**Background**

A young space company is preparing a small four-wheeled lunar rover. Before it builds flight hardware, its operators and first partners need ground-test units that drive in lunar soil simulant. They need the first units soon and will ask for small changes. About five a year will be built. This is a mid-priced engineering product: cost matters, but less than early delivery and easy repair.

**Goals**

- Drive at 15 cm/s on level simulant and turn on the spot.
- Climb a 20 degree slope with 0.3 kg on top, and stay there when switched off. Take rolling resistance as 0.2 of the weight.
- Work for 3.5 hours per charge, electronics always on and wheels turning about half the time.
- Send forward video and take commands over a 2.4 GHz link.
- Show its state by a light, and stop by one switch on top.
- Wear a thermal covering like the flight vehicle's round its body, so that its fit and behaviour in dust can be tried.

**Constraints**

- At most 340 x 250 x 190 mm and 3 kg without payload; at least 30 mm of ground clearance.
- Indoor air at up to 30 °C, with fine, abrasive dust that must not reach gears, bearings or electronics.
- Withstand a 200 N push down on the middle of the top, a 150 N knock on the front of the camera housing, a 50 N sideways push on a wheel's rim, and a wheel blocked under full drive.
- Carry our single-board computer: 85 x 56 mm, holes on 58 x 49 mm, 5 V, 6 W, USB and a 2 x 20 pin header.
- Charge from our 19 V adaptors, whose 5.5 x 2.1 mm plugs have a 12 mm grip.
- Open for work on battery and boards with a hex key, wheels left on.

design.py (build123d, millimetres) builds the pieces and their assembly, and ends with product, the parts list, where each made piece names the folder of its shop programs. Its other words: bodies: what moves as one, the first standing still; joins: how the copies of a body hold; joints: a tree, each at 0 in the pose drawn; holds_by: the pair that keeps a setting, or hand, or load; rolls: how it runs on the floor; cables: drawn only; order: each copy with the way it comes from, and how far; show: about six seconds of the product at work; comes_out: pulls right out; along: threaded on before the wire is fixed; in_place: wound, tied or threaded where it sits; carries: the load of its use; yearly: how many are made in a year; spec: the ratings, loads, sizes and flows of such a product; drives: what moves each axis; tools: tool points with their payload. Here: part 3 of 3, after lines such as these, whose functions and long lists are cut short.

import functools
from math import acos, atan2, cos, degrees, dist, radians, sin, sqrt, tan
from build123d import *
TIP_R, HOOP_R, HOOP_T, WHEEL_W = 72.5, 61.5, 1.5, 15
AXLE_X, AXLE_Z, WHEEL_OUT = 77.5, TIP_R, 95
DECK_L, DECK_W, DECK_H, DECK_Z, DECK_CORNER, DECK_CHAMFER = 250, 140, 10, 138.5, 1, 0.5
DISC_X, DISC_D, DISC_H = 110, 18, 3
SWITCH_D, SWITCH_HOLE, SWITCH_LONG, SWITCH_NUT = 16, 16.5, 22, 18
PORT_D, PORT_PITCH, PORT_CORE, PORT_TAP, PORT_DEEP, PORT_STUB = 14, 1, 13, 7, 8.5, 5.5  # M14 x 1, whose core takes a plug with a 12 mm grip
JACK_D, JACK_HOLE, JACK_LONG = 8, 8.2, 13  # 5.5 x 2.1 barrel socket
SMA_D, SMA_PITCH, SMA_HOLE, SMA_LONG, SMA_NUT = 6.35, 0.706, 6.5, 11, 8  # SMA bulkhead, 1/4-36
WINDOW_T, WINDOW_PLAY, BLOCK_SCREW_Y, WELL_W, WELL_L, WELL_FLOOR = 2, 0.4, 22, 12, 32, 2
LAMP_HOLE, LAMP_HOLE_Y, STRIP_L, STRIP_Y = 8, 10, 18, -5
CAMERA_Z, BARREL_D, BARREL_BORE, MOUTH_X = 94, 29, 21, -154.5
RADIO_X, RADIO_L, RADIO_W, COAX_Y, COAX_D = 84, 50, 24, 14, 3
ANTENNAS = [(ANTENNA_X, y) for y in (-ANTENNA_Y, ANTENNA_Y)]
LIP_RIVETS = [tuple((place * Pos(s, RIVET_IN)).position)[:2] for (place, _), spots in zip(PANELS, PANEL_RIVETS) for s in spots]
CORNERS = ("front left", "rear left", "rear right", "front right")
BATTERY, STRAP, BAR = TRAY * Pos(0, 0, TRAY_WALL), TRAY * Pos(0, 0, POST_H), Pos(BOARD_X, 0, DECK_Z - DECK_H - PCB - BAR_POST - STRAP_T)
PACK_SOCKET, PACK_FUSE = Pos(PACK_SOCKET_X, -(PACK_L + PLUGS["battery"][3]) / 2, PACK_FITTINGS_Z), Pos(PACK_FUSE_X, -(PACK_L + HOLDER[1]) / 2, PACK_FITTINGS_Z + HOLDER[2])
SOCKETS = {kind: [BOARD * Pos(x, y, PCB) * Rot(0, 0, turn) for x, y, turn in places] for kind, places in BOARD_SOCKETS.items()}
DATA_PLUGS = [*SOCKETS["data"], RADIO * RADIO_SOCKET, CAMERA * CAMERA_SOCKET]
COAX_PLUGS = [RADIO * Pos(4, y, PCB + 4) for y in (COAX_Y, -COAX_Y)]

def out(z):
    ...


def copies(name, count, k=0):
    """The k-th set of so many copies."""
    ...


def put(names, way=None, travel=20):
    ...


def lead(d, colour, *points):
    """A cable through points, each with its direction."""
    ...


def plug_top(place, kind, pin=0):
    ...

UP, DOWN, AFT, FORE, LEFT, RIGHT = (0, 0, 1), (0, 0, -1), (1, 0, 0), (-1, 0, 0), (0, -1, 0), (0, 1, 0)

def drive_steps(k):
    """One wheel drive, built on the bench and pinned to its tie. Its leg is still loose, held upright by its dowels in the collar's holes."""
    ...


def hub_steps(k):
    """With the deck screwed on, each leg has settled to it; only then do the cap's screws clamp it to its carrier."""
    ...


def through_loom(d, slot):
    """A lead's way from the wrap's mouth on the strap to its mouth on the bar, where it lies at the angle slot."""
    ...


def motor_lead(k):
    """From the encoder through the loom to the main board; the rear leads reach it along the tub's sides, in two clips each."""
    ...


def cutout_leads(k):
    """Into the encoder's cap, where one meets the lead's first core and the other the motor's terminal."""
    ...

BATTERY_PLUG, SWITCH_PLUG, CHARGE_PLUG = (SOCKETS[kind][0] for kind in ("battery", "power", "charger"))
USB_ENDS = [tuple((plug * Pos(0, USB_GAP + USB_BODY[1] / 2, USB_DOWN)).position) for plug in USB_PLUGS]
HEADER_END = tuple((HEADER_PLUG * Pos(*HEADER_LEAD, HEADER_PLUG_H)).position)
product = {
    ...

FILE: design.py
    # Rails. VM, 11.1 V, 4.1 A at most: battery, its 7.5 A fuse, battery plugs 2 and 1, the board's 7 A fuse, power plug, main switch. The switch is the stop button and cuts every drive.
    #   Charge, from a 19 V adaptor: charge socket, charger plug, blocking diode, LT3652 on the main board (12.55 V, 1.5 A), fuse, battery.
    #     The pack's thermistor, on the battery plug's third core, stops the charge below 0 and above 40 C.
    #   5 V, 2 A: step-down converter on the main board, which limits its own current; feeds computer, camera, radio and lamp.   3.3 V, 0.1 A: regulator; feeds controller, inertial sensor and encoders.
    # Motors 1 to 4: one DRV8870 each, limited to 0.7 A, by two cores of the six-core lead at motor plugs 1 to 4. No brakes: the bridges short the windings.
    #   Their inputs are pulled down, so they are off while the controller is in reset. The controller reads each current.
    #   A thermal cut-out on each can, in series with the winding, cuts a stalled motor without the firmware. It opens at 90 +-5 C: it stays shut at rated torque in the warm, sealed tub,
    # Encoders 1 to 4: the other four cores, to the controller's timers. Its firmware, which stops the motors at a stall or when the link is lost, is left out
    # Computer: 5 V and serial link from data plug 1 to the header plug. Camera: USB plug 1 to data plug 3. Radio: USB plug 2 to data plug 2, coaxial leads to both antennas.
    # Lamp: a transistor on the main board, at the lamp plug.
    # The leads of drives, battery (three cores in a sheath) and camera share one wrapped loop, and have no spare length outside it. Between its ties it is 156 long and points away from the left rim;
    # a way over the right rim is 165 or more at any height of the deck, so the loop is drawn in as the deck comes down. It lets the deck stand on its right edge over the right legs' eyes, 68 forward.
    "cables": [
        *[motor_lead(k) for k in range(4)], *[wire for k in range(4) for wire in cutout_leads(k)],
        lead(4, "red", (plug_top(BATTERY * PACK_SOCKET, "battery"), UP), ((-23, -39, 88), FORE), ((-32, -39, 88), FORE), *through_loom(4, 296), ((35, -39, 94), AFT), ((53, -30, 100), (0.7, 0.6, 0.6)), (plug_top(BATTERY_PLUG, "battery"), UP)),
        *[lead(1.8, "red", ((DISC_X, -3 * pin, DECK_Z - SWITCH_LONG - 4), DOWN), ((96, 7 - 3 * pin, 98), (-1, 0.6, 0)), ((74, 21 - 2 * pin, 98), (-1, 0.4, 0)), (plug_top(SWITCH_PLUG, "power", pin), UP)) for pin in (-1, 1)],
        *[lead(1.4, colour, ((-DISC_X, -2 * pin, DECK_Z - PORT_DEEP - JACK_LONG), DOWN), ((-94, -4 - 2 * pin, 104), AFT), ((-60, -8 - 2 * pin, 115), AFT), ((10, -12 - 2 * pin, 113), AFT), ((38, -17 - 2 * pin, 109), AFT), (plug_top(CHARGE_PLUG, "charger", 2 * pin), UP)) for pin, colour in ((-1, "red"), (1, "black"))],
        lead(1.6, "white", ((0, STRIP_Y + STRIP_L / 2, DECK_Z + WELL_FLOOR + 1.5), RIGHT), ((0, LAMP_HOLE_Y + 1, DECK_Z - 2), (-0.3, 0.2, -1)), ((-9, 14, DECK_Z - 7), (-1, 0.3, 0)), ((-27, 20, DECK_Z - 7), (-1, 0.2, 0)),
             ((-35, 22, DECK_Z - 15), DOWN), ((-36, 22, 115), DOWN), ((-30, 22, 109), AFT), (plug_top(SOCKETS["lamp"][0], "lamp"), UP)),
        lead(3, "black", (plug_top(DATA_PLUGS[0], "data"), DOWN), ((-30, -13, 104), (-0.6, 0.8, 0)), ((-52, 15, 103), (-0.7, 0.7, -0.1)), ((-81, 31, 100), (-1, 0.3, 0)), (HEADER_END, UP)),
        lead(3, "black", (plug_top(DATA_PLUGS[2], "data"), AFT), ((-93, -5, 91), (0.7, -0.5, 0.5)), ((-72, -27, 95), (0.7, -0.7, 0)), ((-59, -33, 94), AFT), *through_loom(3, 224),
             ((4, -35, 95), FORE), ((-74, -46, 97), FORE), (USB_ENDS[0], UP)),
        lead(2.6, "black", (USB_ENDS[1], DOWN), ((-60, -40, 101), (1, 0.9, 0)), ((-42, -12, 107), (1, 1.2, 0.2)), ((-14, 3, 111), AFT), ((28, 3, 111), AFT), ((65, 2, 106), AFT), (plug_top(DATA_PLUGS[1], "data"), UP)),
        *[lead(1.8, "brown", ((x, y, DECK_Z - SMA_LONG), DOWN), ((x - 3, (y + s * COAX_Y) / 2, 107), (-0.2, -s, 0)), (tuple((plug * out(5)).position), UP)) for (x, y), plug, s in zip(ANTENNAS, COAX_PLUGS, (-1, 1))],
    ],
    "order": [
        put("Belly-1"), put(copies("Clinch nut", 4), DOWN),
        put("Barrel-1", FORE), put("Camera window-1", FORE), put("Camera bracket-1", AFT), put("Camera-1", AFT, 30), put(copies("Camera screw", 4), AFT), put("Data plug-3", AFT),
        *[{"group": f"tie {k + 1}", "steps": [put(f"Cross tie-{k + 1}"), put(copies("Stop pin", 2, k), UP)]} for k in (0, 1)],
        put("Tub side-1", LEFT), put(copies("Lip rivet", len(LIP_RIVETS), 0), LEFT), put("@tie 1", UP, 50), put("@tie 2", UP, 50), put(copies("Tie rivet", 4, 0), LEFT),
        put("Tub side-2", RIGHT), put(copies("Lip rivet", len(LIP_RIVETS), 1), RIGHT), put(copies("Tie rivet", 4, 1), RIGHT),
        {"put": copies("Corner bead", 8), "in_place": "poured"},  # laid from a cartridge
        put(copies("Drive seal", 2, 0), LEFT), put(copies("Drive seal", 2, 1), RIGHT),
        {"group": "tray", "steps": [put("Battery tray-1"), put(copies("Insert", 2), UP)]}, put("@tray", UP, 100), put(copies("Tray screw", 4), UP, 100),
        put(copies("Cable clip", 2, 0), RIGHT, 8), put(copies("Cable clip", 2, 1), LEFT, 8), put("Battery-1", UP, 100), put("Pack fuse-1", UP, 60),
        {"group": "strap", "steps": [put("Strap-1"), put("Strap pad-1", DOWN)]}, put("@strap", UP, 60), put(copies("Strap screw", 2), UP, 60),
        put("Floor tape-1", DOWN), put("Blanket left-1", LEFT, 70), put("Blanket right-1", RIGHT, 70), {"put": ["Seam tape-1"], "in_place": "wound"},
        *[step for k in range(4) for step in drive_steps(k)],
        {"put": ["Loom wrap-1"], "in_place": "wound"}, {"put": copies("Loom tie", 2, 0), "in_place": "tied"},
        {"group": "deck", "steps": [
            put("Deck-1"), put(copies("Antenna", 2), UP), put(copies("Antenna nut", 2), DOWN), put("Main switch-1", UP, 30), put("Switch nut-1", DOWN, 25), put("Charge socket-1", UP, 25), put("Socket nut-1", DOWN),
            put("Deck O-ring-1", UP), put("Lamp block-1", UP), put(copies("Block screw", 2), DOWN), put("Lamp strip-1", UP), put("Lamp window-1", UP), put("Gasket-1", DOWN), put("Thermal pad-1", DOWN),
            put("Computer-1", DOWN), put(copies("Computer screw", 2) + copies("Keeper standoff", 2), DOWN), put("Radio-1", DOWN), put(copies("Radio screw", 4), DOWN),
            {"group": "board", "steps": [put("Main board-1"), put([*copies("Motor socket", 4), "Battery socket-1", "Power socket-1", "Charger socket-1", "Data socket-1", "Lamp socket-1"], DOWN)]},
            put("@board", DOWN), put(copies("Board screw", 4) + copies("Bar standoff", 2), DOWN),
            put(["Power plug-1", "Charger plug-1", "Header plug-1", *copies("Data plug", 2), "Lamp plug-1", *copies("Coax plug", 2)], DOWN), put("USB plug-2", LEFT, 12),
            put("Plug keeper-1", DOWN), put(copies("Keeper screw", 2), DOWN), put("Loom bar-1", DOWN), put(copies("Bar screw", 2), DOWN),
            # The deck stands on its right edge over the tub, its sockets in view. The loom is tied to its bar and plugged in, and the pack is plugged in last
            {"put": copies("Loom tie", 2, 1), "in_place": "tied"}, put([*copies("Motor plug", 4), "Battery plug-1"], DOWN), put("USB plug-1", LEFT, 12)]},
        put("Battery plug-2", UP), put("@deck", UP, 40), put(copies("Edge screw", 4, 0), LEFT), put(copies("Edge screw", 4, 1), RIGHT),
        {"group": "port cap", "steps": [put("Port cap-1"), put("Cap O-ring-1", DOWN)]}, put("@port cap", UP),
        *[step for k in range(4) for step in hub_steps(k)],
    ],
    "show": [{"light": True, "seconds": 0.5}, {"move": {"roll": 400}, "seconds": 3}, {"move": {"roll": 0}, "seconds": 3}],
    "spec": {"grams": 2700, "volts": 11.1, "watts": 14, "run_hours": 3.5, "size": [305, 220, 164.5],
             # A hand on the deck, a knock on the barrel and on a hoop, and a stalled wheel
             "loads": [{"on": "Deck-1", "newtons": 200, "way": DOWN, "at": [0, 0, DECK_Z]}, {"on": "Barrel-1", "newtons": 150, "way": AFT, "at": [MOUTH_X, 0, CAMERA_Z]},
                       {"on": "Wheel-1", "newtons": 50, "way": RIGHT, "at": [-AXLE_X, -WHEEL_OUT - WHEEL_W, AXLE_Z + HOOP_R]}, {"joint": CORNERS[0], "newton_metres": 1.5}]},
}
